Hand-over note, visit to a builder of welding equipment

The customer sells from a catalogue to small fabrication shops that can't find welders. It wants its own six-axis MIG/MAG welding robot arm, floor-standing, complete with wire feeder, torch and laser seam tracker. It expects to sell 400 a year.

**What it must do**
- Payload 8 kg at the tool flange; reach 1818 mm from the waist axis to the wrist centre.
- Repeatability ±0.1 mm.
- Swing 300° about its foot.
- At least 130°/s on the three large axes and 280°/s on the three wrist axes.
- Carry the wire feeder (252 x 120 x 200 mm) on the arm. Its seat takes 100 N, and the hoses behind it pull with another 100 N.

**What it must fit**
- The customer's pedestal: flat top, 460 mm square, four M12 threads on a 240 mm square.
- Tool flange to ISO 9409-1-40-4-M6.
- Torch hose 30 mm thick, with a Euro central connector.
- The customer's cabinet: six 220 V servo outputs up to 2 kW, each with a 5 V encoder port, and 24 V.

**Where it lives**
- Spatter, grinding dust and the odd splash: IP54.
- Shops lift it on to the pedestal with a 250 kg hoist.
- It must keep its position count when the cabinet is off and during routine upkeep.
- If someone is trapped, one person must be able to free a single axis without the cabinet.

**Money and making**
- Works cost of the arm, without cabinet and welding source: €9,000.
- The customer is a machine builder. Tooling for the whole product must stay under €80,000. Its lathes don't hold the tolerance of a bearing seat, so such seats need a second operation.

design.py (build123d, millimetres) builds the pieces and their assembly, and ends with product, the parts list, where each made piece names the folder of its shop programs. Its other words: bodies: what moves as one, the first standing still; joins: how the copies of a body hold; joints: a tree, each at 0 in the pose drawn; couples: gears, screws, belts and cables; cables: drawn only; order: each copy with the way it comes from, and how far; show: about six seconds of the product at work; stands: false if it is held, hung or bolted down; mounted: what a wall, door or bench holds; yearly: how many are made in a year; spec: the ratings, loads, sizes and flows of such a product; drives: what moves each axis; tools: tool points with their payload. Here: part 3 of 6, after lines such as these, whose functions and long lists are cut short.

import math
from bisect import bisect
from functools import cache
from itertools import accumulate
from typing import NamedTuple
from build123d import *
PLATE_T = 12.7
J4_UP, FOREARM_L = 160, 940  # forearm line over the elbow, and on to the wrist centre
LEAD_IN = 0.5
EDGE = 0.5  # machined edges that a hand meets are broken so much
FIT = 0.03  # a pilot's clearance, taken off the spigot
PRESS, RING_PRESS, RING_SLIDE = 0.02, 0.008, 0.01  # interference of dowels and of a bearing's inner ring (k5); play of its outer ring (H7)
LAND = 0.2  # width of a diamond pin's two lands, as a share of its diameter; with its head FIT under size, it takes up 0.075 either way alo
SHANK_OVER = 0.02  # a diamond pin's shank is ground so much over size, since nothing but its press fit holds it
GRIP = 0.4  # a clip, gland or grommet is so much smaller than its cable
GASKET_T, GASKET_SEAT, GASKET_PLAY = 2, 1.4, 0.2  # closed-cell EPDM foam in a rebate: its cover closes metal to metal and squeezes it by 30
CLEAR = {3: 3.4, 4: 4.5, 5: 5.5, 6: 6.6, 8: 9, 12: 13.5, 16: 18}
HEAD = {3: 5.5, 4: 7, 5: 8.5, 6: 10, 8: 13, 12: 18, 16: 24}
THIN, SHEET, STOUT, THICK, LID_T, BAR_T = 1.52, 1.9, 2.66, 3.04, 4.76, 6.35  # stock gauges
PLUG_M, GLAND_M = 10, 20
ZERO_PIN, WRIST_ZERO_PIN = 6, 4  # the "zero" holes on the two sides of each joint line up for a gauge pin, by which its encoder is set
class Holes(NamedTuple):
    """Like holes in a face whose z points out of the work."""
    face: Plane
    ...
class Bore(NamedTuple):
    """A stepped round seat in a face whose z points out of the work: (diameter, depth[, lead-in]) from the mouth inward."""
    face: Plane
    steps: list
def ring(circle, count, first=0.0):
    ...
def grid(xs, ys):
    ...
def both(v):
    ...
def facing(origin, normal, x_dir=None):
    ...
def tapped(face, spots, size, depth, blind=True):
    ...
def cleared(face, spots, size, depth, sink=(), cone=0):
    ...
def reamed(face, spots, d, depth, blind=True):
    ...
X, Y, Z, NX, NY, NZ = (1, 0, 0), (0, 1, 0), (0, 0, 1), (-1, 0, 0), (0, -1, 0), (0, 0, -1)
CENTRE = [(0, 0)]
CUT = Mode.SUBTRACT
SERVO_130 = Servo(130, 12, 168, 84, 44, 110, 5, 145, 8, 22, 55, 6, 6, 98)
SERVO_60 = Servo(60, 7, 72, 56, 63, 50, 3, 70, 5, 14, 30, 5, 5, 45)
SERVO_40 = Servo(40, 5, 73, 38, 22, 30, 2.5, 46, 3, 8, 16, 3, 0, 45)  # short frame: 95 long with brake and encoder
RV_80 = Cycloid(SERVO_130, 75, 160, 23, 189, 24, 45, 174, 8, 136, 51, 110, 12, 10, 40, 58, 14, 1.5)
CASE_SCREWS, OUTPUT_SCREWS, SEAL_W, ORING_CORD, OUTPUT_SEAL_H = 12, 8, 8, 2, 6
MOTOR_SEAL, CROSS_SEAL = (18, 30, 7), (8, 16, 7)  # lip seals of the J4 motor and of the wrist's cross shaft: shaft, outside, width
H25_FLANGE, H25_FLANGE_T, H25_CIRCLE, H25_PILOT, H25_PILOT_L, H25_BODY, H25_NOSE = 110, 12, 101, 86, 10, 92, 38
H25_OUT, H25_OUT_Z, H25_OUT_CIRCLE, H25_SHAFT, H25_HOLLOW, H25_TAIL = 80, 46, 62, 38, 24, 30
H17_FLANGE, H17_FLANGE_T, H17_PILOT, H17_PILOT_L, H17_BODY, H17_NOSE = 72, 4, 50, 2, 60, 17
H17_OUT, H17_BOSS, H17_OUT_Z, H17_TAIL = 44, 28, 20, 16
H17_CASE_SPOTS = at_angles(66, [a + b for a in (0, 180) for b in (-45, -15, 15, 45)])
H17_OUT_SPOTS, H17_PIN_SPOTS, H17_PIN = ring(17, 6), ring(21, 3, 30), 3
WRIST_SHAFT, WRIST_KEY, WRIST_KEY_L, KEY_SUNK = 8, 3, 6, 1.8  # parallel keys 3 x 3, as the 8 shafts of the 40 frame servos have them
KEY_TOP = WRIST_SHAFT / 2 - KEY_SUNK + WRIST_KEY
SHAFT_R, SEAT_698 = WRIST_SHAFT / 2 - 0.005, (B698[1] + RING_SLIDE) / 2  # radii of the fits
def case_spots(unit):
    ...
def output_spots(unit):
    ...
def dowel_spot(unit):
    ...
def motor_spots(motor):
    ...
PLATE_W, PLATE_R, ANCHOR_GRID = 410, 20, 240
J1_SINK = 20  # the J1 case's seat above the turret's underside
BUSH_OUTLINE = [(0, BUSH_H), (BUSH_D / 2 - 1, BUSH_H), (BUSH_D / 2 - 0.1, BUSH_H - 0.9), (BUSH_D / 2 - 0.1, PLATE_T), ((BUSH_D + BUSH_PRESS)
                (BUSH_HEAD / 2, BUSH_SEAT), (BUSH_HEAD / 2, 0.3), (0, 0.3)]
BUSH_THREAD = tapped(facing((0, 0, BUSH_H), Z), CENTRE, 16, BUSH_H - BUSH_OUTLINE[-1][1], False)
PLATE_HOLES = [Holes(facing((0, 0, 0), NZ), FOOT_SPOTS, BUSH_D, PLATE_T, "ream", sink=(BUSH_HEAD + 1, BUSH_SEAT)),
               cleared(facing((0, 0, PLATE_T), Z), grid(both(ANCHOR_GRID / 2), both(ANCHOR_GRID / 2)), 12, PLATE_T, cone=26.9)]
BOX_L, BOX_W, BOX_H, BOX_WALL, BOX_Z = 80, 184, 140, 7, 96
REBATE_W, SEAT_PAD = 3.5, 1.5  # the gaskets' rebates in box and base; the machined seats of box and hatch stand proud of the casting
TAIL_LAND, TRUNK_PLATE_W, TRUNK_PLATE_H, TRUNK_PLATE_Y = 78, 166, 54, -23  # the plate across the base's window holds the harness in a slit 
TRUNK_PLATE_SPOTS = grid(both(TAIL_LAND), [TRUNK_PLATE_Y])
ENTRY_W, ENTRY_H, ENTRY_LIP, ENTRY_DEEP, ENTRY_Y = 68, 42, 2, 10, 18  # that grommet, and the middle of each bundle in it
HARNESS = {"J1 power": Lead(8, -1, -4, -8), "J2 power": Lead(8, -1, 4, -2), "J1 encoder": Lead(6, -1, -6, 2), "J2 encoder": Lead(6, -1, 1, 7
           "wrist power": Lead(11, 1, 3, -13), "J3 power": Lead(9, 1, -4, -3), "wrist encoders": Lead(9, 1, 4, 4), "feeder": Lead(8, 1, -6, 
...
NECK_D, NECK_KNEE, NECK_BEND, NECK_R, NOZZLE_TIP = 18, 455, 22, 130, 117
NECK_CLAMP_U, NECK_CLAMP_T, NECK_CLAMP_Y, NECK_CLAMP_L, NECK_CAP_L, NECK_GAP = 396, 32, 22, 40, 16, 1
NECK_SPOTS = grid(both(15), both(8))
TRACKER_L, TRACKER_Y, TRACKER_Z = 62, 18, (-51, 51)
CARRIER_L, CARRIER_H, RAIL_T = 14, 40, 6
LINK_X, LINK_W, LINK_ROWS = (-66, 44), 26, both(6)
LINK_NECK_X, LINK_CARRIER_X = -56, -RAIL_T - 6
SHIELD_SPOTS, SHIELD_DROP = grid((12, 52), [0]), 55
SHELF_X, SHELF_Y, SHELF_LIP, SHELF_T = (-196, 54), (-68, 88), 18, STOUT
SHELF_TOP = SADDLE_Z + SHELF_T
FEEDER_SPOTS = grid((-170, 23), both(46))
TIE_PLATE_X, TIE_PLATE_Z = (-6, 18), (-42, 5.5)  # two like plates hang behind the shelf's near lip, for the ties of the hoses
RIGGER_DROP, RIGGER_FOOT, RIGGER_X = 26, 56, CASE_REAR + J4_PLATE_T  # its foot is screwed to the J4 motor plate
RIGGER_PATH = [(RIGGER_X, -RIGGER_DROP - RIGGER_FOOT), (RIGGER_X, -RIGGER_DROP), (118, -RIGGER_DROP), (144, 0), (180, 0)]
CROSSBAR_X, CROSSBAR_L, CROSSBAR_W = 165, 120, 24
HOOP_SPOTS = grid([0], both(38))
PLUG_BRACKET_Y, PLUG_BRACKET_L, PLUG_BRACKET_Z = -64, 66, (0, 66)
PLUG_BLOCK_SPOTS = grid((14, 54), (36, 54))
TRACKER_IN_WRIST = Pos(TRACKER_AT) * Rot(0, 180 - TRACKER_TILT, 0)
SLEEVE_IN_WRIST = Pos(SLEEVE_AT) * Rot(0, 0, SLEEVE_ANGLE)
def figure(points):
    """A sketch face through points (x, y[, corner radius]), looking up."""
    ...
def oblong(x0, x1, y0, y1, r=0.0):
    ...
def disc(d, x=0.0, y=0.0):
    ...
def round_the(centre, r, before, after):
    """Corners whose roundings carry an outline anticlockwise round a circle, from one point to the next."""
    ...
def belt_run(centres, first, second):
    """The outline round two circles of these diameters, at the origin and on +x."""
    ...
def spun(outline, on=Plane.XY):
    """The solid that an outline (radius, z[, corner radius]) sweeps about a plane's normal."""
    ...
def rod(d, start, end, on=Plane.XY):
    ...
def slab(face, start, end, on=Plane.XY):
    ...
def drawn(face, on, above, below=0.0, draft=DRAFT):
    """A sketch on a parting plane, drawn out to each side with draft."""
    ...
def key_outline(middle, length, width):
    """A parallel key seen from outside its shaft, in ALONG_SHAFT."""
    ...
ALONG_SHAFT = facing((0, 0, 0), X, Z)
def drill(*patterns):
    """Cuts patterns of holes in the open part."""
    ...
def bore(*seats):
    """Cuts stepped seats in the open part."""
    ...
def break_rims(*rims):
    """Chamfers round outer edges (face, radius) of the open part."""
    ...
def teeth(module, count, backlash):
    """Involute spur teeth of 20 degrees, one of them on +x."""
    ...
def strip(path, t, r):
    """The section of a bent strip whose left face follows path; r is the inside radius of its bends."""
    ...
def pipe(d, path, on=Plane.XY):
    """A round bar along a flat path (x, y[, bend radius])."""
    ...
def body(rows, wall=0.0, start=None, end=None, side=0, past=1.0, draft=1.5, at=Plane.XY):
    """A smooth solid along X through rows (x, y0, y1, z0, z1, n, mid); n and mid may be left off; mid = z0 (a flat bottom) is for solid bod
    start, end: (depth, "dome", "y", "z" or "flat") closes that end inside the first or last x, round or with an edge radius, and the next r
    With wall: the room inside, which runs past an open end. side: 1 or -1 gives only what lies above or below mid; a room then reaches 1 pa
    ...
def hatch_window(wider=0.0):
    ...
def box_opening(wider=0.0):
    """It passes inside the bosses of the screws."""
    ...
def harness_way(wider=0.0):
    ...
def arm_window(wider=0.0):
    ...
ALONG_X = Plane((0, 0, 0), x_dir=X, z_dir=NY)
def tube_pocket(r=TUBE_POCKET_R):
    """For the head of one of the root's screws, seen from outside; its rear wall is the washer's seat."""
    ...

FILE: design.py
def make_forearm_tube():
    with BuildPart() as tube:
        revolve(Plane.XZ * figure(TUBE_OUTLINE), Axis.Z)
        break_rims(*TUBE_RIMS)
        add([Rot(0, 0, angle) * slab(tube_pocket(), -TUBE_POCKET_DEEP, 0, TUBE_SIDE) for angle in TUBE_ANGLES], mode=CUT)
        drill(*TUBE_HOLES.values())
    return tube.part


def stadium(r):
    return figure([(-r, -r, r), (FORK_L + r, -r, r), (FORK_L + r, r, r), (-r, r, r)])


@cache
def fork_skin(stock=0.0):
    with BuildPart() as skin:
        add(drawn(stadium(FORK_R + 0.9), Plane.XZ, FORK_Y + stock, FORK_Y + stock))
        add(body(FORK_ROWS, at=ALONG_X, draft=0.5))
        add(slab(disc(200), stock, 20, FORK_REAR), mode=CUT)
    return skin.part


@cache
def fork_rooms(stock=0.0, out=0.0):
    """The gap between the cheeks, and the motor room with its windows and the way through the neck."""
    gap = slab(oblong(-FORK_R - 10 - out, FORK_THROAT, *both(FORK_GAP - stock), 8.5), *both(FORK_R + 2 + out))
    x0, x1, half = MOTOR_WINDOW
    with BuildPart() as room:
        add(slab(oblong(x0, x1, -half, half, 4), *both(FORK_Y + 1 + out), Plane.XZ))
        add(slab(oblong(x0 - 1, x1 + 6, *both(FORK_R - 8), 10), *both(MOTOR_ROOM_Y), Plane.XZ))
        for face, x in ((FORK_NEAR, J5_MOTOR_X), (FORK_FAR, J6_MOTOR_X)):
            add(slab(oblong(x - PLUG_NOTCH[0], x + PLUG_NOTCH[0], 0, PLUG_NOTCH[1], 4), MOTOR_ROOM_Y - FORK_Y - 1, 1 + out, face))
        add(spun([(0, x1), (29, x1), (34, 215, 60), (34, FORK_END + 1 + out), (0, FORK_END + 1 + out)], Plane.YZ))
    return [gap, room.part]

def make_wrist_fork():
    with BuildPart() as fork:
        add(fork_skin())
        add(fork_rooms(), mode=CUT)
        bore(*FORK_BORES.values())
        drill(*FORK_HOLES.values())
    return fork.part


@cache
def cover_skin(stock=0.0):
    with BuildPart() as skin:
        for r, z in ((FORK_R + 0.1 * stock, -stock), (FORK_R - 1.5, COVER_H - 6), (FORK_R - 7, COVER_H)):
            add(Plane.XY.offset(z) * stadium(r))
        loft(ruled=True)
    return skin.part


@cache
def cover_room(out=0.0):
    with BuildPart() as room:
        for r, z in ((COVER_INSIDE + 0.05 * out, -1 - out), (FORK_R - 8.35, COVER_H - 9), (FORK_R - 11, COVER_H - COVER_WALL)):
            add(Plane.XY.offset(z) * stadium(r))
        loft(ruled=True)
        fillet(room.faces().sort_by(Axis.Z)[-1].edges(), 3)
    return room.part


def make_side_cover():
    with BuildPart() as cover:
        add(cover_skin())
        add(cover_room(), mode=CUT)
        extrude(stadium(COVER_REBATE), GASKET_SEAT, mode=CUT)
        for start, end in NOTCHES:
            with BuildSketch(Plane.XY.offset(COVER_LUG)):
                SlotArc(Edge.make_line(start, end), NOTCH_W)
            extrude(amount=COVER_H, mode=CUT)
        drill(COVER_HOLES)
    return cover.part


@cache
def wrist_skin(stock=0.0):
    r = BODY_R
    with BuildPart() as skin:
        add(spun([(0, BODY_TOP), (r - 6, BODY_TOP), (r, BODY_TOP + 4, 5), (r, 46, 1), (r - 1.5, 47.5), (r - 1.5, 52), (r + 1, 54, 1), (r + 1, BODY_END - 3, 1), (r - 2, BODY_END), (0, BODY_END)]))
        if stock:
            add([rod(2 * r - 12, BODY_TOP - stock, 0), rod(2 * r - 4, 0, BODY_END + stock)])
        add(spun([(0, -BODY_Y - 4), (r - 2, -BODY_Y - 4), (r - 1, 0), (r - 2, BODY_Y + 4), (0, BODY_Y + 4)], Plane.XZ))
        add(slab(oblong(-60, 60, *both(BODY_Y + stock)), -80, 80), mode=Mode.INTERSECT)
    return skin.part


def make_wrist_body():
    with BuildPart() as wrist:
        add(wrist_skin())
        revolve(Plane.XZ * figure(GEAR_ROOM), Axis.Z, mode=CUT)
        bore(*BODY_BORES.values())
        drill(*BODY_HOLES.values())
    return wrist.part


# ---------------------------------------------------------------- turned pieces
def lathe_piece(outline, *holes):
    with BuildPart() as piece:
        revolve(Plane.XZ * figure(outline), Axis.Z)
        if holes:
            drill(*holes)
    return piece.part


def make_j4_shaft():
    return lathe_piece(J4_SHAFT_OUTLINE, *J4_SET_HOLES, J4_COLLAR_HOLES)


def make_foot_bush():
    return lathe_piece(BUSH_OUTLINE, BUSH_THREAD)


def make_guide_tube():
    return lathe_piece(GUIDE_OUTLINE, GUIDE_HOLES)


def make_trunnion():
    floor, z, width = TRUNNION_GROOVE
    with BuildPart() as trunnion:
        revolve(Plane.XZ * figure(TRUNNION_OUTLINE), Axis.Z)
        revolve(Plane.XZ * oblong(floor, TRUNNION_PILOT, z, z + width), Axis.Z, mode=CUT)
        drill(TRUNNION_HOLES)
    return trunnion.part


def make_cross_shaft():
    with BuildPart() as shaft:
        revolve(Plane.XZ * figure(CROSS_OUTLINE), Axis.Z)
        extrude(ALONG_SHAFT.offset(WRIST_SHAFT / 2 - KEY_SUNK) * key_outline(CROSS_KEY_Z, WRIST_KEY_L, WRIST_KEY), WRIST_SHAFT, dir=X, mode=CUT)
        drill(MITRE_PIN_HOLE)
    return shaft.part


def make_j6_shaft():
    """It drives the reducer's key by a slot in its socket."""
    with BuildPart() as shaft:
        revolve(Plane.XZ * figure(J6_SHAFT_OUTLINE), Axis.Z)
        extrude(ALONG_SHAFT * key_outline(*J6_KEY_SLOT, WRIST_KEY), 2 * WRIST_SHAFT, dir=X, mode=CUT)
        drill(MITRE_PIN_HOLE, J6_SHAFT_SET_HOLE)
    return shaft.part


def make_tool_flange():
    return lathe_piece(FLANGE_OUTLINE, *FLANGE_HOLES.values())


def make_sensor_adapter():
    return lathe_piece(ADAPTER_OUTLINE, *ADAPTER_HOLES.values())


# ---------------------------------------------------------------- flat and milled pieces
def plate(face, t, *holes):
    with BuildPart() as piece:
        extrude(face, t, dir=Z)
        if holes:
            drill(*holes)
    return piece.part


def pierced(face, spots, d):
    return face.cut(*(disc(d, x, y) for x, y in spots))


def slot(x0, x1, y, w):
    return oblong(x0 - w / 2, x1 + w / 2, y - w / 2, y + w / 2, w / 2)


PLATE_FACE = oblong(*both(PLATE_W / 2), *both(PLATE_W / 2), PLATE_R)
HATCH_FACE = pierced(oblong(*both(HATCH_W / 2), *both(HATCH_H / 2), 8), HATCH_SPOTS, CLEAR[5])
LID_FACE = oblong(*both(BOX_W / 2 - 1.5), *both(BOX_H / 2 - 1.5), 7).cut(*(oblong(y - SOCKET_W / 2, y + SOCKET_W / 2, *both(SOCKET_H / 2), 3) for y in both(SOCKET_Y)))
HUB_COVER_FACE = pierced(disc(HUB_COVER), HUB_SPOTS, CLEAR[4])
MOUNT_FACE = pierced(pierced(figure(MOUNT_OUTLINE), CENTRE, SERVO_40.pilot + 0.3), motor_spots(SERVO_40), CLEAR[3]).cut(*(slot(x - 1, x + 1, y, CLEAR[3]) for x, y in MOUNT_SPOTS))
RETAINER_FACE = pierced(pierced(disc(RETAINER_D), CENTRE, RETAINER_BORE), RETAINER_SPOTS, CLEAR[3])
CAP_FACE = pierced(disc(CAP_D), CAP_SPOTS, CLEAR[3])
PRESSURE_FACE = pierced(disc(PRESSURE_DISC), H17_OUT_SPOTS, CLEAR[4])
TRUNK_PLATE_FACE = Pos(0, TRUNK_PLATE_Y) * (oblong(*both(TRUNK_PLATE_W / 2), *both(TRUNK_PLATE_H / 2), 4) - oblong(*both(ENTRY_W / 2), *both(ENTRY_H / 2), 6))
TRUNK_PLATE_FACE = pierced(TRUNK_PLATE_FACE, TRUNK_PLATE_SPOTS, CLEAR[5])
SLIDE_FACE = pierced(figure(SLIDE_OUTLINE), CENTRE, SERVO_60.pilot + 0.3).cut(*(Pos(spot) * Rot(0, 0, J4_MOTOR_ANGLE) * slot(*both(J4_TAKE_UP), 0, CLEAR[5]) for spot in SLIDE_SPOTS))
TIE_PLATE_FACE = pierced(oblong(*TIE_PLATE_X, *TIE_PLATE_Z, 3), [(0, 0), *grid([sum(TIE_PLATE_X) / 2], (-18, -28))], CLEAR[4])
SLEEVE_BOLTS = [tuple((SLEEVE_IN_WRIST * Pos(x, y)).position)[:2] for x, y in SLEEVE_SPOTS]
LINK_FACE = oblong(*LINK_X, *both(LINK_W / 2), 6).cut(*(slot(a, b, y, CLEAR[4]) for y in LINK_ROWS for a, b in ((LINK_X[0] + 7, -26), (-13, LINK_X[1] - 7))))
CROSSBAR_SPOTS = grid([0], both(11))
CROSSBAR_FACE = oblong(*both(CROSSBAR_W / 2), *both(CROSSBAR_L / 2), 4)
CROSSBAR_HOLES = [cleared(facing((0, 0, BAR_T), Z), CROSSBAR_SPOTS, 5, BAR_T), tapped(facing((0, 0, BAR_T), Z), HOOP_SPOTS, 5, BAR_T, False)]
HOSE_ARM_EDGE = [tuple((SLEEVE_IN_WRIST * Pos(x, SLEEVE_D / 2 + 2)).position)[:2] + (4,) for x in (-14, 44)]
HOSE_ARM_FACE = pierced(figure([HOSE_ARM_EDGE[1], *round_the((0, 0), ADAPTER_D / 2 + 1, HOSE_ARM_EDGE[1], HOSE_ARM_EDGE[0]), HOSE_ARM_EDGE[0]]), SENSOR_SPOTS + SLEEVE_BOLTS, CLEAR[4])
HOSE_ARM_FACE = pierced(pierced(HOSE_ARM_FACE, CENTRE, SENSOR_PILOT + 0.3), SENSOR_DOWEL, 4.3)


def make_adapter_plate():
    with BuildPart() as adapter:
        extrude(PLATE_FACE, PLATE_T, dir=Z)
        chamfer(adapter.edges().filter_by(Plane.XY), EDGE)
        drill(*PLATE_HOLES)
    return adapter.part


def make_hatch():
    return plate(HATCH_FACE, THICK)


def make_connector_lid():
    return plate(LID_FACE, LID_T, *LID_HOLES.values())


def make_hub_cover():
    return plate(HUB_COVER_FACE, THICK)


def make_motor_mount():
    return plate(MOUNT_FACE, THICK)


def make_bearing_retainer():
    return plate(RETAINER_FACE, SHEET)


def make_wrist_cap():
    return plate(CAP_FACE, THICK)


def make_pressure_disc():
    return plate(PRESSURE_FACE, SHEET)


def make_trunk_plate():
    return plate(TRUNK_PLATE_FACE, LID_T)


def make_j4_motor_slide():
    return plate(SLIDE_FACE, BAR_T, SLIDE_HOLES)


def make_hatch_gasket():
    return plate(hatch_window(REBATE_W - GASKET_PLAY) - hatch_window(), GASKET_T)


def make_box_gasket():
    return plate(box_opening(REBATE_W - GASKET_PLAY) - box_opening(), GASKET_T)


def make_cover_gasket():
    """It passes inside the screws, which stand in notches."""
    notches = [Pos(x, y) * Rot(0, 0, math.copysign(90, y) if y else 180) * slot(0, 5, 0, CLEAR[3]) for x, y in COVER_SPOTS]
    return plate((stadium(COVER_REBATE - GASKET_PLAY) - stadium(COVER_INSIDE)).cut(*notches), GASKET_T)


def make_tie_plate():
    return plate(TIE_PLATE_FACE, THIN)


def make_hose_arm():
    return plate(HOSE_ARM_FACE, THICK)


def make_tracker_link():
    return plate(LINK_FACE, THICK)


def make_crossbar():
    return plate(CROSSBAR_FACE, BAR_T, *CROSSBAR_HOLES)


def make_battery_board():
    return plate(pierced(pierced(oblong(*both(BOARD_W / 2), *both(BOARD_H / 2), BOARD_R), BOARD_SPOTS, BOARD_HOLE), PEG_SPOTS, PEG_HOLE), BOARD_T)


def make_j4_motor_plate():
    with BuildPart() as cover:
        extrude(figure(J4_PLATE_OUTLINE), J4_PLATE_T)
        bore(*J4_PLATE_BORES)
        drill(*J4_PLATE_HOLES.values())
    return cover.part


def make_torch_clamp():
    with BuildPart() as clamp:
        extrude(figure(TORCH_CLAMP_OUTLINE), TORCH_CLAMP_T)
        bore(TORCH_CLAMP_BORE)
        extrude(oblong(0, CLAMP_EAR + 1, *both(CLAMP_SLIT / 2)), TORCH_CLAMP_T, mode=CUT)
        drill(*TORCH_CLAMP_HOLES.values())
    return clamp.part


TORCH_CLAMP_BORE = Bore(facing((0, 0, TORCH_CLAMP_T), Z), [(TORCH_D, TORCH_CLAMP_T, LEAD_IN)])
# the neck clamp's two halves: origin on the torch's axis, z along it
NECK_BODY_OUTLINE = [(-NECK_GAP / 2, -NECK_CLAMP_Y), (-NECK_GAP / 2, NECK_CLAMP_Y), (-NECK_CLAMP_L, NECK_CLAMP_Y, 3), (-NECK_CLAMP_L, -NECK_CLAMP_Y, 3)]
NECK_CAP_OUTLINE = [(NECK_GAP / 2, NECK_CLAMP_Y), (NECK_GAP / 2, -NECK_CLAMP_Y), (NECK_CAP_L, -NECK_CLAMP_Y, 3), (NECK_CAP_L, NECK_CLAMP_Y, 3)]
NECK_BORE = Bore(facing((0, 0, NECK_CLAMP_T), Z), [(NECK_D, NECK_CLAMP_T)])
NECK_CLAMP_IN_WRIST = Pos(TORCH_X, 0, NECK_CLAMP_U)
LINK_BOLTS = [(NECK_CLAMP_IN_WRIST.inverse() * TRACKER_IN_WRIST * Pos(LINK_NECK_X, 0, z)).position for z in LINK_ROWS]
NECK_BODY_HOLES = {"cap": tapped(facing((-NECK_GAP / 2, 0, NECK_CLAMP_T / 2), X), NECK_SPOTS, 4, 9),
                   "near": tapped(facing((0, -NECK_CLAMP_Y, 0), NY), [(p.X, p.Z) for p in LINK_BOLTS], 4, 9),
                   "far": tapped(facing((0, NECK_CLAMP_Y, 0), Y), [(p.X, -p.Z) for p in LINK_BOLTS], 4, 9)}
NECK_CAP_HOLES = cleared(facing((NECK_CAP_L, 0, NECK_CLAMP_T / 2), X), NECK_SPOTS, 4, NECK_CAP_L - NECK_GAP / 2, sink=(8, 3))


def make_neck_clamp():
    with BuildPart() as clamp:
        extrude(figure(NECK_BODY_OUTLINE), NECK_CLAMP_T)
        bore(NECK_BORE)
        drill(*NECK_BODY_HOLES.values())
    return clamp.part


def make_neck_cap():
    with BuildPart() as cap:
        extrude(figure(NECK_CAP_OUTLINE), NECK_CLAMP_T)
        bore(NECK_BORE)
        drill(NECK_CAP_HOLES)
    return cap.part


# the tracker's carrier: z from the tracker's rail toward the torch, x across, y up
CARRIER_OUTLINE = [(x, y, 2) for x, y in ((-NECK_CLAMP_Y, -CARRIER_H / 2), (NECK_CLAMP_Y, -CARRIER_H / 2), (NECK_CLAMP_Y, CARRIER_H / 2), (-NECK_CLAMP_Y, CARRIER_H / 2))]
CARRIER_SPOTS = grid([0], both(12))
CARRIER_HOLES = {"tracker": cleared(facing((0, 0, CARRIER_L), Z), CARRIER_SPOTS, 4, CARRIER_L, sink=(8, 3)),
                 **{side: tapped(facing((way * NECK_CLAMP_Y, 0, -LINK_CARRIER_X - RAIL_T), (way, 0, 0)), grid(LINK_ROWS, [0]), 4, 9) for side, way in (("near", 1), ("far", -1))}}


def make_tracker_carrier():
    return plate(figure(CARRIER_OUTLINE), CARRIER_L, *CARRIER_HOLES.values())


# ---------------------------------------------------------------- bent pieces
class Bent(NamedTuple):
    """A strip with parallel bends. Its section lies in plane "on", its width along that plane's normal."""
    path: list
    t: float
    r: float
    width: tuple
    on: Plane
    holes: list = []  # cut in the flat
    drilled: list = []  # after bending


def bent_piece(bent):
    with BuildPart() as piece:
        extrude(bent.on.offset(bent.width[0]) * strip(bent.path, bent.t, bent.r), bent.width[1] - bent.width[0], dir=bent.on.z_dir)
        drill(*bent.holes, *bent.drilled)
    return piece.part


SHELF_FACE = facing((0, 0, SHELF_TOP), Z)
SHELF_ROW = [(SHELF_X[0] + 15 + 20 * k, SHELF_TOP - 13) for k in range(12)]
SHELF = Bent([(SHELF_Y[0], SHELF_TOP - SHELF_LIP), (SHELF_Y[0], SHELF_TOP), (SHELF_Y[1], SHELF_TOP), (SHELF_Y[1], SHELF_TOP - SHELF_LIP)], SHELF_T, 2.3, SHELF_X, Plane.YZ,
             [cleared(SHELF_FACE, SADDLE_SPOTS + FEEDER_SPOTS, 6, SHELF_T),
              Holes(facing((0, SHELF_Y[0], 0), NY), SHELF_ROW, 5, SHELF_T), Holes(facing((0, SHELF_Y[1] - SHELF_T, 0), NY), SHELF_ROW, 5, SHELF_T)])
RIGGER = Bent(RIGGER_PATH, BAR_T, 8, both(RIGGER_W / 2), Plane.XZ, [],
              [cleared(facing((RIGGER_X, -RIGGER_Y, J4_UP - SADDLE_Z), NX), [(y, -z) for y, z in RIGGER_SPOTS], 6, BAR_T),
               Holes(facing((0, 0, -RIGGER_DROP), Z), grid(range(0, 101, 20), both(11)), 5, BAR_T), tapped(facing((CROSSBAR_X, 0, 0), Z), CROSSBAR_SPOTS, 5, BAR_T, False)])
HOOP_R, HOOP_H, HOOP_W = 24, 42, 14
HOOP = Bent([(-46, STOUT), (-HOOP_R - STOUT, STOUT), (-HOOP_R - STOUT, HOOP_H - 14), (-12, HOOP_H), (12, HOOP_H), (HOOP_R + STOUT, HOOP_H - 14), (HOOP_R + STOUT, STOUT), (46, STOUT)],
            STOUT, 2.5, both(HOOP_W / 2), Plane.YZ, [cleared(facing((0, 0, STOUT), Z), HOOP_SPOTS, 5, STOUT)])
TORCH_BRACKET = Bent([(BRACKET_REAR, BRACKET_T), (BRACKET_X - BRACKET_T, BRACKET_T), (BRACKET_X - BRACKET_T, BRACKET_END - SENSOR_END)], BRACKET_T, BRACKET_R,
                     both(BRACKET_W / 2), Plane.XZ, [], list(BRACKET_HOLES.values()))

# The duct shields the harness where it leaves the turret: the leads of J1 and J2 rise through its roof, and the arm's leave by its open far side
DUCT_TOP, DUCT_HOLE = facing((DUCT_L / 2 - 1, -16, DUCT_H), Z), 28
DUCT = Bent([(-DUCT_W / 2 - 19, SHEET), (-DUCT_W / 2, SHEET), (-DUCT_W / 2, DUCT_H), (DUCT_W / 2, DUCT_H)], SHEET, 2, (0, DUCT_L), Plane.YZ,
            [cleared(facing((0, 0, SHEET), Z), DUCT_SPOTS, 5, SHEET), Holes(DUCT_TOP, CENTRE, DUCT_HOLE, SHEET)])
# the plug bracket: origin on the J4 motor plate at the J4 axis, x to the rear
PLUG_BRACKET = Bent([(0, -36), (0, PLUG_BRACKET_Y), (PLUG_BRACKET_L, PLUG_BRACKET_Y)][::-1], THICK, 3, PLUG_BRACKET_Z, Plane.XY,
                    [cleared(facing((THICK, 0, 0), X), PLUG_BRACKET_SPOTS, 4, THICK), cleared(facing((0, PLUG_BRACKET_Y, 0), NY), PLUG_BLOCK_SPOTS, 3, THICK)])


def make_feeder_shelf():
    return bent_piece(SHELF)


def make_outrigger():
    return bent_piece(RIGGER)


def make_cable_hoop():
    return bent_piece(HOOP)


def make_torch_bracket():
    return bent_piece(TORCH_BRACKET)


def make_cable_duct():
    return bent_piece(DUCT)


def make_plug_bracket():
    return bent_piece(PLUG_BRACKET)


# the spatter shield: origin under the tracker's front, its wings cut to a hollow curve
SHIELD_WING = [(0, 0), (TRACKER_L, 0), (TRACKER_L, -12), (14, -12, 40), (4, -SHIELD_DROP), (0, -SHIELD_DROP)]
SHIELD = Bent([(-TRACKER_Y, -SHIELD_DROP), (-TRACKER_Y, 0), (TRACKER_Y, 0), (TRACKER_Y, -SHIELD_DROP)], THIN, 2, (0, TRACKER_L), Plane.YZ,
              [cleared(facing((0, 0, 0), Z), SHIELD_SPOTS, 3, THIN), Holes(facing((0, 0, 0), Z), [(TRACKER_L / 2 + 1, 0)], 18, THIN)])


def make_spatter_shield():
    with BuildPart() as shield:
        add(bent_piece(SHIELD))
        extrude(Plane.XZ * figure(SHIELD_WING), TRACKER_Y + 1, both=True, mode=Mode.INTERSECT)
    return shield.part


# ---------------------------------------------------------------- bought: screws, pins, seals, bearings
def socket(across, top, deep):
    add(slab(figure(ring(across / math.cos(math.pi / 6), 6)), top - deep, top), mode=CUT)


KEY, NUT_T = {3: 2.5, 4: 3, 5: 4, 6: 5, 8: 6, 12: 10, 16: 14}, 3.2


@cache
def make_screw(standard, d, length):
    r, head, tip = d / 2, HEAD.get(d, 0) / 2, min(0.12 * d, 0.6)
    shank = [(0, -length), (r - tip, -length), (r, tip - length)]
    with BuildPart() as screw:
        if standard == "ISO4762":
            revolve(Plane.XZ * figure([*shank, (r, 0), (head, 0), (head, 0.9 * d), (head - 0.09 * d, d), (0, d)]), Axis.Z)
            socket(KEY[d], d, 0.55 * d)
        elif standard == "ISO10642":
            revolve(Plane.XZ * figure([*shank, (r, -0.62 * d), (1.12 * d, 0), (0, 0)]), Axis.Z)
            socket(0.6 * d, 0, 0.38 * d)
        else:
            revolve(Plane.XZ * figure([*shank, (r, 0), (0, 0)]), Axis.Z)
            socket(d / 2, 0, 0.39 * length)
    return screw.part


@cache
def make_dowel(d, length):
    c = d / 10
    return lathe_piece([(0, 0), (d / 2 - c, 0), (d / 2, c), (d / 2, length - c), (d / 2 - c, length), (0, length)])


@cache
def make_diamond_pin(d, shank, head):
    """Its round shank is pressed in under z = 0. The head is relieved to two lands on y, so that it clocks a piece and gives along x."""
    c, r, half, shank_r = d / 10, (d - FIT) / 2, LAND * d / 2, (d + SHANK_OVER) / 2
    waist = half + math.sqrt(r ** 2 - half ** 2) / math.sqrt(3)  # the flats stand at 30 degrees to y
    with BuildPart() as pin:
        revolve(Plane.XZ * figure([(0, 0), (r, 0), (r, head - 2 * c), (r - c, head), (0, head)]), Axis.Z)
        extrude(figure([(waist, 0), (0, waist * math.sqrt(3)), (-waist, 0), (0, -waist * math.sqrt(3))]), head, dir=Z, mode=Mode.INTERSECT)
        revolve(Plane.XZ * figure([(0, -shank), (shank_r - c, -shank), (shank_r, c - shank), (shank_r, 0), (0, 0)]), Axis.Z)
    return pin.part


@cache
def make_washer(bore_d, outside, t):
    return lathe_piece([(bore_d / 2, 0), (outside / 2, 0), (outside / 2, t), (bore_d / 2, t)])


@cache
def make_o_ring(bore_d, cord):
    with BuildPart() as o_ring:
        Torus((bore_d + cord) / 2, cord / 2)
    return o_ring.part


@cache
def make_lip_seal(shaft, outside, w=SEAL_W):
    """Its open side, toward the grease, is at +z; the lip is drawn free, smaller than its shaft."""
    a, b = shaft / 2, outside / 2
    t, lip = min((b - a) / 4, 1.5), a - min((b - a) / 8, 0.75)
    return lathe_piece([(a + t, 0), (b, 0), (b, w), (b - t, w), (b - t, 2), (a + 2 * t, 2), (a + 1.7 * t, w - 1), (a + t / 2, w - 1), (lip, w - 2.5), (lip, w - 3)])


@cache
def make_bearing_ring(size, outer):
    bore_d, outside, w, shoulder = size
    race = [(shoulder / 2, w / 2 - 1), (shoulder / 2 - 0.7, w / 2), (shoulder / 2, w / 2 + 1)]
    if outer:
        return lathe_piece([(shoulder / 2 + 0.05, 0.3), (outside / 2 - 2, 0.3), (outside / 2 - 2, 0), (outside / 2, 0), (outside / 2, w), (outside / 2 - 2, w), (outside / 2 - 2, w - 0.3),
                            (shoulder / 2 + 0.05, w - 0.3), *((r + 0.05, z) for r, z in race[::-1])])
    return lathe_piece([(bore_d / 2, 0), (shoulder / 2, 0), *race, (shoulder / 2, w), (bore_d / 2, w)])


def make_nut():
    with BuildPart() as nut:
        extrude(figure(ring(7 / math.cos(math.pi / 6), 6)) - disc(4), NUT_T, dir=Z)
    return nut.part


def make_parallel_key():
    return plate(key_outline(0, WRIST_KEY_L, WRIST_KEY), WRIST_KEY)


def make_stand_off():
    return make_washer(3, 4.2, BOARD_STAND)


def make_earth_lug():
    with BuildPart() as lug:
        extrude(disc(10) + oblong(-2, 2, 0, 9) - disc(5.3), LUG_T)
        add(rod(4.4, 8, 16, facing((0, 0, 2.3), Y)))
    return lug.part


def make_buffer(d, high, stud, stud_l):
    return lathe_piece([(0, -stud_l), (stud / 2, -stud_l), (stud / 2, 0), (d / 2, 0), (d / 2, high, 2), (0, high)])


# ---------------------------------------------------------------- bought: servo motors (z along the shaft, x toward the plugs, but -y on the wrist motors)
POWER_SOCKET, POWER_NOSE, ENCODER_NOSE, NOSE_L = 32, 24, 19, 8  # neither plug of a large motor enters the other's socket
TAIL_PAD, TAIL_PLUG = 21.5, (14, 9, 16)  # the socket on a wrist motor's tail, and its plug: width, height, length
TAIL_NOSE, TAIL_NOSE_L = (-5, 3, 3, 13), 3
PLUG_PAD, J4_PLUG_H = 4, 12  # the raised pad of the J3 and J4 motors' plugs
J4_PLUG_SIZES, J4_PLUG_BEHIND = ((16, 26), (13, 22)), (8, 53)  # power and encoder: along the motor and across it, and behind its stator


def motor_section(m, notch):
    """The square frame, its corners cut back by notch."""
    h = m.frame / 2
    return figure([(*tuple(Vector(x, y).rotate(Axis.Z, turn))[:2], 2) for turn in (0, 90, 180, 270) for x, y in ((h, h - notch), (h - notch, h))])


def rotor_span(m):
    return -0.68 * m.body, -m.flange - 2


def power_socket(m):
    return facing((m.frame / 2 + POWER_SOCKET, 0, -m.socket), X, Z)


def encoder_socket(m):
    return facing((m.frame / 2 + 2, 0, -m.body - 0.58 * m.cap), X, Z)


def tail_socket(m):
    return facing((0, -TAIL_PAD, 1 - m.body - m.cap), NY)


@cache
def make_stator(m):
    h, bore_d = m.frame / 2, 0.5 * m.frame
    with BuildPart() as stator:
        extrude(motor_section(m, 0.115 * m.frame if m.large else 2.5), -m.flange)
        extrude(Plane.XY.offset(-m.flange) * motor_section(m, 0.31 * m.frame if m.large else 6), m.flange - m.body)
        add(rod(m.pilot - FIT, 0, m.pilot_h))
        if m.large:
            add([slab(oblong(-0.16 * m.frame, 0.16 * m.frame, h - 1, h + 1).rotate(Axis.Z, turn), -0.9 * m.body, -2 * m.flange) for turn in (0, 90, 180, 270)], mode=CUT)
            drill(cleared(facing((0, 0, -m.flange), NZ), motor_spots(m), m.screw, m.flange))
        else:
            drill(tapped(facing((0, 0, 0), Z), motor_spots(m), m.screw, 6))
        if m is SERVO_130:
            add(slab(oblong(*both(18), -m.socket - 18, -m.socket + 18, 3), h - 2, h + POWER_SOCKET, Plane.YZ))
            add(rod(POWER_NOSE + 0.2, -NOSE_L, 0, power_socket(m)), mode=CUT)
        if m is SERVO_60:
            add(rod(MOTOR_SEAL[1], m.pilot_h - MOTOR_SEAL[2], m.pilot_h), mode=CUT)
        low, high = rotor_span(m)
        add([rod(bore_d, low - 1, high + 1), rod(m.shaft + 4.1, -m.body, m.pilot_h), rod(0.7 * m.frame, -m.body, low - 4)], mode=CUT)
    return stator.part


@cache
def make_rotor(m):
    low, high = rotor_span(m)
    shoulder, neck = m.pilot_h + 2, m.shaft / 2 + 2
    with BuildPart() as rotor:
        revolve(Plane.XZ * figure([(0, -m.body - 0.5 * m.cap), (0.3 * m.shaft, -m.body - 0.5 * m.cap), (0.3 * m.shaft, -m.body), (neck, -m.body), (neck, low), (0.25 * m.frame - 0.5, low),
                                   (0.25 * m.frame - 0.5, high), (neck, high), (neck, shoulder), (m.shaft / 2 - 0.005, shoulder), (m.shaft / 2 - 0.005, m.shaft_l - 0.5), (m.shaft / 2 - 0.5, m.shaft_l), (0, m.shaft_l)]), Axis.Z)
        if m.large:
            add(slab(key_outline((shoulder + m.shaft_l + 2) / 2, m.shaft_l - shoulder - 6, m.key - 0.02), 0, m.shaft / 2 + 0.4 * m.key, ALONG_SHAFT))
            drill(tapped(facing((0, 0, m.shaft_l), Z), CENTRE, m.end_screw, 16))
        else:
            add(slab(key_outline(CROSS_KEY_Z - FORK_Y, WRIST_KEY_L, m.key - 0.02), 0, KEY_TOP, ALONG_SHAFT))
    return rotor.part


@cache
def make_brake(m):
    """Spring-applied holding brake, 24 V."""
    top, r = rotor_span(m)[0] - 4, 0.35 * m.frame
    return lathe_piece([(m.shaft / 2 + 2.1, top), (r, top), (r, top - 0.1 * m.body), (r - 2, top - 0.1 * m.body), (r - 2, top - 0.13 * m.body), (r, top - 0.13 * m.body), (r, -m.body), (m.shaft / 2 + 2.1, -m.body)])


@cache
def make_encoder(m):
    """17-bit multi-turn encoder."""
    return lathe_piece([(0.3 * m.shaft + 0.1, -m.body), (0.34 * m.cap_d, -m.body), (0.34 * m.cap_d, -m.body - 0.7 * m.cap), (0, -m.body - 0.7 * m.cap), (0, -m.body - 0.55 * m.cap), (0.3 * m.shaft + 0.1, -m.body - 0.55 * m.cap)])


@cache
def make_motor_cap(m):
    end, r = -m.body - m.cap, m.cap_d / 2
    with BuildPart() as cap:
        revolve(Plane.XZ * figure([(0, -m.body), (r + 1, -m.body), (r, end, 0.1 * m.cap_d), (0, end)]), Axis.Z)
        if m is SERVO_130:
            add(rod(0.9 * m.frame, -m.body - 6, -m.body))
            add([rod(7, -m.body - 9, -m.body, Plane((x, y, 0))) for x, y in ring(0.8 * m.frame, 3, 60)])
            add(slab(oblong(*both(18), end + 1, end + 36, 3), r - 12, m.frame / 2 + 2, Plane.YZ))
            add(rod(ENCODER_NOSE + 0.2, -NOSE_L, 0, encoder_socket(m)), mode=CUT)
        elif m.large:
            extrude(Plane.XY.offset(-m.body) * motor_section(m, 0.31 * m.frame), -0.62 * m.cap)
            add(slab(oblong(*both(0.22 * m.frame), end + 3, -m.body, 2), r - 12, m.frame / 2 + PLUG_PAD, Plane.YZ))
            for turn in (60, 120, 240, 300):  # a rib beside each corner, over a tie screw whose head stands behind it; the corner stays free for the key
                corner = Plane(Rot(0, 0, turn) * Pos(0.49 * m.frame, 0, 0))
                add([rod(0.15 * m.frame, -m.body - 0.62 * m.cap, -m.body, corner), rod(0.1 * m.frame, -m.body - 0.62 * m.cap - 3, -m.body, corner)])
        else:
            add(slab(oblong(*both(TAIL_PLUG[0] / 2), 0, TAIL_PLUG[2]), -6, 0, tail_socket(m)))
            add(slab(oblong(*TAIL_NOSE), -TAIL_NOSE_L, 0, tail_socket(m)), mode=CUT)
        add(rod(0.8 * m.cap_d, end + 0.2 * m.cap, -m.body), mode=CUT)
    return cap.part


PLUG_OUT, PLUG_DROP = 62, 52


def make_angle_plug(nose):
    with BuildPart() as plug:
        extrude(disc(nose), NOSE_L - 0.5, dir=NZ)
        revolve(Plane.XZ * figure([(0, 0), (14, 0), (14, 6), (17, 6), (17, 22, 1), (13, 22), (13, 26), (15.5, 26), (15.5, 38, 1), (0, 38)]), Axis.Z)
        add(pipe(24, [(0, 37), (0, PLUG_OUT, 13), (26, PLUG_OUT)], Plane.XZ))
        add(spun([(0, 22), (14, 22), (14, 31), (10, 31), (10, 40), (8, PLUG_DROP), (0, PLUG_DROP)], facing((0, 0, PLUG_OUT), X)))
        add(slab(oblong(32, 39, *both(17), 2), PLUG_OUT - 6, PLUG_OUT + 6))
    return plug.part


def make_tail_plug():
    """Power, brake and encoder of a wrist motor: z out of its socket, the lead leaves along y; its nose lies off centre."""
    w, high, long = TAIL_PLUG
    with BuildPart() as plug:
        extrude(oblong(*both(w / 2), 0, long, 2), high)
        extrude(offset(oblong(*TAIL_NOSE), PRESS, kind=Kind.INTERSECTION, mode=Mode.PRIVATE), TAIL_NOSE_L, dir=NZ)
    return plug.part


CLIP_T = 1
CLIP_AT = (-CONDUIT_D / 2 - 7, CONDUIT_D / 2 + 1.5)


def make_conduit_clip():
    """Rubber-lined P-clip: its foot lies on z = 0, the conduit runs along x."""
    with BuildPart() as clip:
        extrude(Plane.YZ * (disc(CONDUIT_D + 2 * CLIP_T + 0.6, *CLIP_AT) + oblong(CLIP_AT[0], 7, 0, 2 * CLIP_T) - disc(CONDUIT_D - GRIP, *CLIP_AT)), 6, both=True)
        drill(cleared(facing((0, 0, 2 * CLIP_T), Z), CENTRE, 5, 2 * CLIP_T))
    return clip.part


TIE_X, TIED_AT, TIE_T, TIE_W = 262, (-20, 43), 1.2, 4.8
BESIDE_CONDUIT = (CONDUIT_D + TRACKER_CABLE) / 2


def make_cable_tie(*rounds):
    """Round circles (diameter, y, z) that run along x."""
    loop = lambda t: make_hull([edge for d, y, z in rounds for edge in disc(d + t, y, z).edges()]) if rounds[1:] else disc(rounds[0][0] + t)
    band = loop(2 * TIE_T) - loop(0)
    with BuildPart() as tie:
        extrude(Plane.YZ * band, TIE_W / 2, both=True)
    return tie.part


def make_gland(d):
    with BuildPart() as gland:
        revolve(Plane.XZ * figure([(0, -8), (GLAND_M / 2, -8), (GLAND_M / 2, 8), (12, 8), (12, 26, 3), (0, 26)]), Axis.Z)
        extrude(figure(ring(24 / math.cos(math.pi / 6), 6)), 4)
        add(rod(d - GRIP, -8, 26), mode=CUT)
    return gland.part


def make_window_liner():
    """Covers the edge of a window in the lower arm; z = 0 is the arm's outside."""
    with BuildPart() as liner:
        extrude(arm_window(0.02) - arm_window(-2), ARM_WALL + 3, dir=NZ)
        extrude(arm_window(4) - arm_window(-2), 2, dir=Z)
    return liner.part


def make_release_socket():
    with BuildPart() as inlet:
        revolve(Plane.XZ * figure([(0, -8), (GLAND_M / 2, -8), (GLAND_M / 2, 7), (13, 7), (13, 20, 2), (0, 20)]), Axis.Z)
        extrude(figure(ring(25 / math.cos(math.pi / 6), 6)), 4)
    return inlet.part


def rise_spot(lead):
    return RISE_X + lead.out, lead.side * (RISE_Y[lead.side] + lead.across)


def entry_spot(lead):
    return lead.side * (ENTRY_Y + lead.out), TRUNK_PLATE_Y - lead.across


def make_harness_grommet():
    """Slit rubber block that grips each lead where it rises into the turret; its upstand seals against the reducer's flange."""
    block, low = harness_way(PRESS) - disc(RV_80.flange - GRIP / 2), SEAL_FACE.steps[0][1]
    with BuildPart() as grommet:
        extrude(Plane.XY.offset(low) * block.cut(*(disc(lead.d - GRIP, *rise_spot(lead)) for lead in HARNESS.values())), DUCT_PAD - low, dir=Z)
        extrude(Plane.XY.offset(DUCT_PAD) * (block & disc(RV_80.flange + 4)), J1_SINK + 1 - DUCT_PAD, dir=Z)
    return grommet.part


def make_entry_grommet():
    """Slit rubber block in the trunk plate that grips each lead between its service loop and its loop round J1."""
    outline = lambda wider: Pos(0, TRUNK_PLATE_Y) * oblong(*both(ENTRY_W / 2 + wider), *both(ENTRY_H / 2 + wider), 6)
    with BuildPart() as grommet:
        extrude(Plane.XY.offset(-ENTRY_DEEP) * outline(PRESS), ENTRY_DEEP + LID_T, dir=Z)
        extrude(Plane.XY.offset(LID_T) * outline(4), ENTRY_LIP, dir=Z)
        add([slab(disc(lead.d - GRIP, *entry_spot(lead)), -ENTRY_DEEP, LID_T + ENTRY_LIP) for lead in HARNESS.values()], mode=CUT)
    return grommet.part


def make_v_ring():
    """Stretched from 225 on to its seat; the lip is drawn 0.4 into the face that it presses on."""
    r, top = V_RING_SEAT / 2, V_RING_FITTED + 0.4
    return lathe_piece([(r - PRESS, 0), (r + 4.5, 0), (r + 4.5, 3.6), (r + 1.4, 4.4), (r + V_RING_OUT, top - 0.9), (r + V_RING_OUT, top), (r + V_RING_OUT - 1.4, top), (r - PRESS, 5.2)])


def make_zero_plug():
    """Closes the J5 zero hole; it is pulled by its stem."""
    r = WRIST_ZERO_PIN / 2 + 0.05
    return lathe_piece([(0, -8), (r - 0.4, -8), (r, -7), (r, 0), (1.2, 0), (1.2, 7), (0, 7)])


def make_lead_grommet(bore_d, flange, apart):
    """Slit rubber plug that grips the wrist's two leads: one in the mouth of the guide tube, one in that of the forearm tube."""
    with BuildPart() as grommet:
        extrude(disc(flange), 3)
        extrude(disc(bore_d + 0.04), -8)
        add([rod(WRIST_LEAD - GRIP, -8, 3, Plane((x, 0, 0))) for x in both(apart / 2)], mode=CUT)
    return grommet.part


def make_duct_grommet():
    """Lines a hole in the cable duct; its flange lies outside."""
    inner, seat = DUCT_HOLE / 2 - 1.3, DUCT_HOLE / 2 + 0.02
    return lathe_piece([(inner, -SHEET), (seat, -SHEET), (seat, 0), (seat + 2.5, 0), (seat + 2.5, 2, 1), (inner, 2, 1)])


def make_label_holder():
    return plate(oblong(-39, 39, -12, 12, 3), 6)


def make_type_plate():
    return plate(oblong(-46, 46, -29, 29, 2), 0.5)


def make_flat_plug():
    """Power and encoder plugs of the J3 motor, of two sizes, side by side: z out of their socket, the leads leave along x."""
    with BuildPart() as plug:
        extrude(oblong(-13, 13, -22, -2, 2), 14)
        extrude(oblong(-9, 9, 2, 20, 2), 12)
        extrude(oblong(-13, 13, -22, 20, 2), 3)
    return plug.part


def make_j4_plug(long, wide):
    """z out of its socket, the lead leaves along -y."""
    with BuildPart() as plug:
        extrude(oblong(*both(long / 2), *both(wide / 2), 2), J4_PLUG_H)
        fillet(plug.faces().sort_by(Axis.Z)[-1].edges(), 1.5)
    return plug.part


# ---------------------------------------------------------------- bought: reducers (z toward the output, from the case's seat)
def o_ring_groove(pilot, z):
    """Corners of a groove that squeezes its O-ring by a fifth, as the outline runs toward +z."""
    r, floor = (pilot - FIT) / 2, pilot / 2 - 0.8 * ORING_CORD
    return [(r, z - 1.4), (floor, z - 1.4), (floor, z + 1.4), (r, z + 1.4)]


def o_ring_bore(pilot):
    return pilot - 2 * ORING_CORD


def face_ring_bore(unit):
    """The O-ring on a reducer's output lies inside its screws, so that no grease gets to their holes."""
    return unit.out_circle - 2 * unit.out_screw - 6


def main_bearing_z(unit):
    return 3 - unit.pilot_l, unit.nose - SEAL_W - 13


@cache
def make_cycloid_case(unit):
    r, inner, seal, front = (unit.pilot - FIT) / 2, unit.out / 2 + 3, unit.out / 2 + OUTPUT_SEAL_H, main_bearing_z(unit)[1]
    with BuildPart() as case:
        revolve(Plane.XZ * figure([(inner - 3, -unit.pilot_l), (r - 1, -unit.pilot_l), (r, 1 - unit.pilot_l), *o_ring_groove(unit.pilot, -8), (r, 0), (unit.flange / 2, 0), (unit.flange / 2, unit.flange_t),
                                   (r, unit.flange_t), (r, unit.nose), (seal, unit.nose), (seal, unit.nose - SEAL_W), (inner, unit.nose - SEAL_W), (inner, front), (inner - 3, front),
                                   (inner - 3, 15 - unit.pilot_l), (inner, 15 - unit.pilot_l), (inner, 3 - unit.pilot_l), (inner - 3, 3 - unit.pilot_l)]), Axis.Z)
        drill(cleared(facing((0, 0, unit.flange_t), Z), case_spots(unit), unit.screw, unit.flange_t))
    return case.part


@cache
def make_main_bearing(unit):
    """Angular-contact main bearing."""
    return make_washer(unit.out - 11.9, unit.out + 6, 12)


@cache
def make_cycloid_output(unit):
    r, core, mesh, groove = (unit.out - FIT) / 2, unit.out / 2 - 6, unit.module * (unit.teeth / 2 + 1) + 0.5, (face_ring_bore(unit) + ORING_CORD) / 2
    front = main_bearing_z(unit)[1]
    with BuildPart() as output:
        revolve(Plane.XZ * figure([(unit.hub / 2 + 2, 1 - unit.pilot_l), (core + 3, 1 - unit.pilot_l), (core + 3, 2.95 - unit.pilot_l), (core, 2.95 - unit.pilot_l), (core, 15.05 - unit.pilot_l), (core + 5.5, 15.05 - unit.pilot_l),
                                   (core + 5.5, front - 0.05), (core, front - 0.05), (core, front + 12.05), (r, front + 12.05), (r, unit.out_z - 0.5), (r - 0.5, unit.out_z),
                                   (groove + 1.4, unit.out_z), (groove + 1.4, unit.out_z - 1.6), (groove - 1.4, unit.out_z - 1.6), (groove - 1.4, unit.out_z),
                                   (mesh, unit.out_z), (mesh, 8), (unit.hub / 2 + 2, 8)]), Axis.Z)
        face = facing((0, 0, unit.out_z), Z)
        drill(tapped(face, output_spots(unit), unit.out_screw, 2 * unit.out_screw + 2), reamed(face, dowel_spot(unit), unit.dowel, 11))
    return output.part


def make_output_seal(unit):
    return make_lip_seal(unit.out, unit.out + 2 * OUTPUT_SEAL_H)


def input_gear_end(unit):
    return unit.stand + unit.nose - 12


def input_screw_seat(unit):
    return input_gear_end(unit) - (input_gear_end(unit) - unit.motor.shaft_l + 12) % 10


@cache
def make_input_gear(unit):
    """Keyed on the motor's shaft; z from the motor's face."""
    m, end, stem = unit.motor, input_gear_end(unit), unit.module * (unit.teeth / 2 - 1.5)
    with BuildPart() as gear:
        revolve(Plane.XZ * figure([(m.shaft / 2, m.pilot_h + 2), (unit.hub / 2 - 1, m.pilot_h + 2), (unit.hub / 2, m.pilot_h + 3), (unit.hub / 2, m.shaft_l + 4), (stem, m.shaft_l + 14), (stem, end),
                                   (CLEAR[m.end_screw] / 2, end), (CLEAR[m.end_screw] / 2, m.shaft_l + 1), (m.shaft / 2, m.shaft_l + 1)]), Axis.Z)
        extrude(Plane.XY.offset(end - 14) * (teeth(unit.module, unit.teeth, 0) - disc(CLEAR[m.end_screw])), 14, dir=Z)
        add([slab(oblong(0, m.shaft / 2 + 0.45 * m.key, *both(m.key / 2)), 0, m.shaft_l), rod(HEAD[m.end_screw] + 1, input_screw_seat(unit), end + 1)], mode=CUT)
    return gear.part


def make_h25_case():
    r = (H25_PILOT - FIT) / 2
    with BuildPart() as case:
        revolve(Plane.XZ * figure([(H25_SHAFT / 2 + 0.1, -H25_PILOT_L), (r - 0.5, -H25_PILOT_L), (r, 0.5 - H25_PILOT_L), *o_ring_groove(H25_PILOT, -5), (r, 0), (H25_FLANGE / 2, 0), (H25_FLANGE / 2, H25_FLANGE_T),
                                   (H25_BODY / 2, H25_FLANGE_T), (H25_BODY / 2, H25_NOSE), (H25_OUT / 2 + 0.05, H25_NOSE), (H25_OUT / 2 + 0.05, 31), (H25_OUT / 2 + 3.05, 28), (H25_OUT / 2 + 0.05, 25),
                                   (H25_OUT / 2 + 0.05, 14), (33, 14), (33, -3), (H25_SHAFT / 2 + 0.1, -3)]), Axis.Z)
        drill(cleared(facing((0, 0, H25_FLANGE_T), Z), ring(H25_CIRCLE, CASE_SCREWS, 15), 4, H25_FLANGE_T))
    return case.part


def make_h25_output():
    r = (H25_OUT - FIT) / 2
    with BuildPart() as output:
        revolve(Plane.XZ * figure([(31.5, -2), (32.5, -2), (32.5, 14.5), (r, 14.5), (r, 25), (r + 3, 28), (r, 31), (r, H25_OUT_Z - 0.5), (r - 0.5, H25_OUT_Z),
                                   (H25_SHAFT / 2 + 0.1, H25_OUT_Z), (H25_SHAFT / 2 + 0.1, 26), (31.5, 26)]), Axis.Z)
        face = facing((0, 0, H25_OUT_Z), Z)
        drill(tapped(face, ring(H25_OUT_CIRCLE, 8, 22.5), 5, 10), reamed(face, [(H25_OUT_CIRCLE / 2, 0)], 5, 7))
    return output.part


def make_h25_generator():
    r = H25_SHAFT / 2 - 0.01
    with BuildPart() as generator:
        revolve(Plane.XZ * figure([(H25_HOLLOW / 2, -H25_TAIL), (r - 0.5, -H25_TAIL), (r, 0.5 - H25_TAIL), (r, -2.9), (31.2, -1.9), (31.2, 9), (r, 9), (r, H25_OUT_Z - 2), (H25_HOLLOW / 2, H25_OUT_Z - 2)]), Axis.Z)
        add([slab(oblong(r - 1, r + 1, -9, 9).rotate(Axis.Z, turn), 4 - H25_TAIL, 14 - H25_TAIL) for turn in (0, 90)], mode=CUT)
    return generator.part


@cache
def make_h17_case():
    body_r, seat = (H17_BODY - FIT) / 2, -H17_FLANGE_T
    with BuildPart() as case:
        revolve(Plane.XZ * figure([(WRIST_SHAFT / 2 + 0.05, seat - H17_PILOT_L), (H17_PILOT / 2 - 0.5, seat - H17_PILOT_L), ((H17_PILOT - FIT) / 2, seat - H17_PILOT_L + 0.5), ((H17_PILOT - FIT) / 2, seat), (H17_FLANGE / 2, seat),
                                   (H17_FLANGE / 2, 0), (body_r, 0), (body_r, H17_NOSE - 0.5), (body_r - 0.5, H17_NOSE), (H17_OUT / 2 + 0.05, H17_NOSE), (H17_OUT / 2 + 0.05, 14), (H17_OUT / 2 + 2.05, 12),
                                   (H17_OUT / 2 + 0.05, 10), (H17_OUT / 2 + 0.05, -2), (WRIST_SHAFT / 2 + 0.05, -2)]), Axis.Z)
        drill(cleared(facing((0, 0, 0), Z), H17_CASE_SPOTS, 3, H17_FLANGE_T))
    return case.part


@cache
def make_h17_output():
    r = H17_OUT / 2
    with BuildPart() as output:
        revolve(Plane.XZ * figure([(r - 1, -1.5), (r, -1.5), (r, 10), (r + 2, 12), (r, 14), (r, H17_OUT_Z - 2), ((H17_BOSS - FIT) / 2, H17_OUT_Z - 2), ((H17_BOSS - FIT) / 2, H17_OUT_Z - 0.3),
                                   (H17_BOSS / 2 - 0.3, H17_OUT_Z), (0, H17_OUT_Z), (0, 7), (r - 1, 7)]), Axis.Z)
        drill(tapped(facing((0, 0, H17_OUT_Z), Z), H17_OUT_SPOTS, 4, 8), reamed(facing((0, 0, H17_OUT_Z), Z), H17_PIN_SPOTS, H17_PIN, 5))
    return output.part


@cache
def make_h17_generator():
    with BuildPart() as generator:
        revolve(Plane.XZ * figure([(0, -H17_TAIL), (SHAFT_R - 0.5, -H17_TAIL), (SHAFT_R, 0.5 - H17_TAIL), (SHAFT_R, -1.95), (6, -1.95), (6, -1), (H17_OUT / 2 - 1.2, -1), (H17_OUT / 2 - 1.2, 5), (6, 5), (6, 6.95), (0, 6.95)]), Axis.Z)
        add(slab(key_outline(H17_KEY_Z, WRIST_KEY_L, WRIST_KEY - 0.02), 0, KEY_TOP, ALONG_SHAFT))
    return generator.part


# ---------------------------------------------------------------- bought: belt and bevel drives
PULLEY_SET_HOLE = tapped(facing((PULLEY_D / 2, 0, PULLEY_W / 2), X), CENTRE, 3, PULLEY_D / 2 - KEY_TOP, False)  # over the key, in the middle of a groove
PULLEY_SET_L = 4  # its screw ends 0.6 under the groove's floor


@cache
def make_pulley(flanged):
    """The motor's pulley guides the belt; the driven one is plain, so that the belt slides on over it."""
    r = PULLEY_D / 2
    with BuildPart() as pulley:
        extrude(pierced(disc(PULLEY_D), ring(PULLEY_D - 0.6, PULLEY_TEETH), 1.9), PULLEY_W, dir=Z)
        if flanged:
            add([rod(2 * r + 5, 0, 1), rod(2 * r + 5, PULLEY_W - 1, PULLEY_W)])
        extrude(disc(WRIST_SHAFT) + oblong(0, KEY_TOP + 0.2, *both(WRIST_KEY / 2)), PULLEY_W, dir=Z, mode=CUT)
        drill(PULLEY_SET_HOLE)
    return pulley.part


def j4_pulley_section(d, count):
    return pierced(disc(d), ring(d - 1, count), 3.2)


def make_small_pulley():
    """Keyed on the J4 motor's shaft; z from the motor's face. Its flange lies behind the belt and the large pulley's before it, so that it slides into the slack belt."""
    m, (rear, front) = SERVO_60, (J4_PLATE_T + BAR_T + z for z in J4_TRACK)
    with BuildPart() as pulley:
        extrude(Plane.XY.offset(rear) * j4_pulley_section(SMALL_PULLEY_D, J4_TEETH[0]), front - rear, dir=Z)
        add([rod(2 * m.shaft, m.pilot_h + 2, rear), rod(SMALL_PULLEY_D + 5, rear, rear + 1)])
        add([slab(disc(m.shaft) + oblong(0, m.shaft / 2 + 2.3, *both(m.key / 2)), 0, front), rod(23, SMALL_PULLEY_SEAT, front)], mode=CUT)
    return pulley.part

def make_large_pulley():
    rear, front = J4_TRACK
    with BuildPart() as pulley:
        extrude(Plane.XY.offset(rear) * j4_pulley_section(LARGE_PULLEY_D, J4_TEETH[1]), front - rear, dir=Z)
        add(rod(LARGE_PULLEY_D + 5, front - 1, front))
        bore(Bore(facing((0, 0, front), Z), [(J4_SHAFT_D, front - rear, LEAD_IN)]))
        drill(LARGE_PULLEY_HOLES)
    return pulley.part


def make_belt(centres, first=PULLEY_D, second=PULLEY_D, t=BELT_T, w=BELT_W):
    with BuildPart() as belt:
        extrude(belt_run(centres, first + 2 * t, second + 2 * t) - belt_run(centres, first, second), w, dir=Z)
    return belt.part
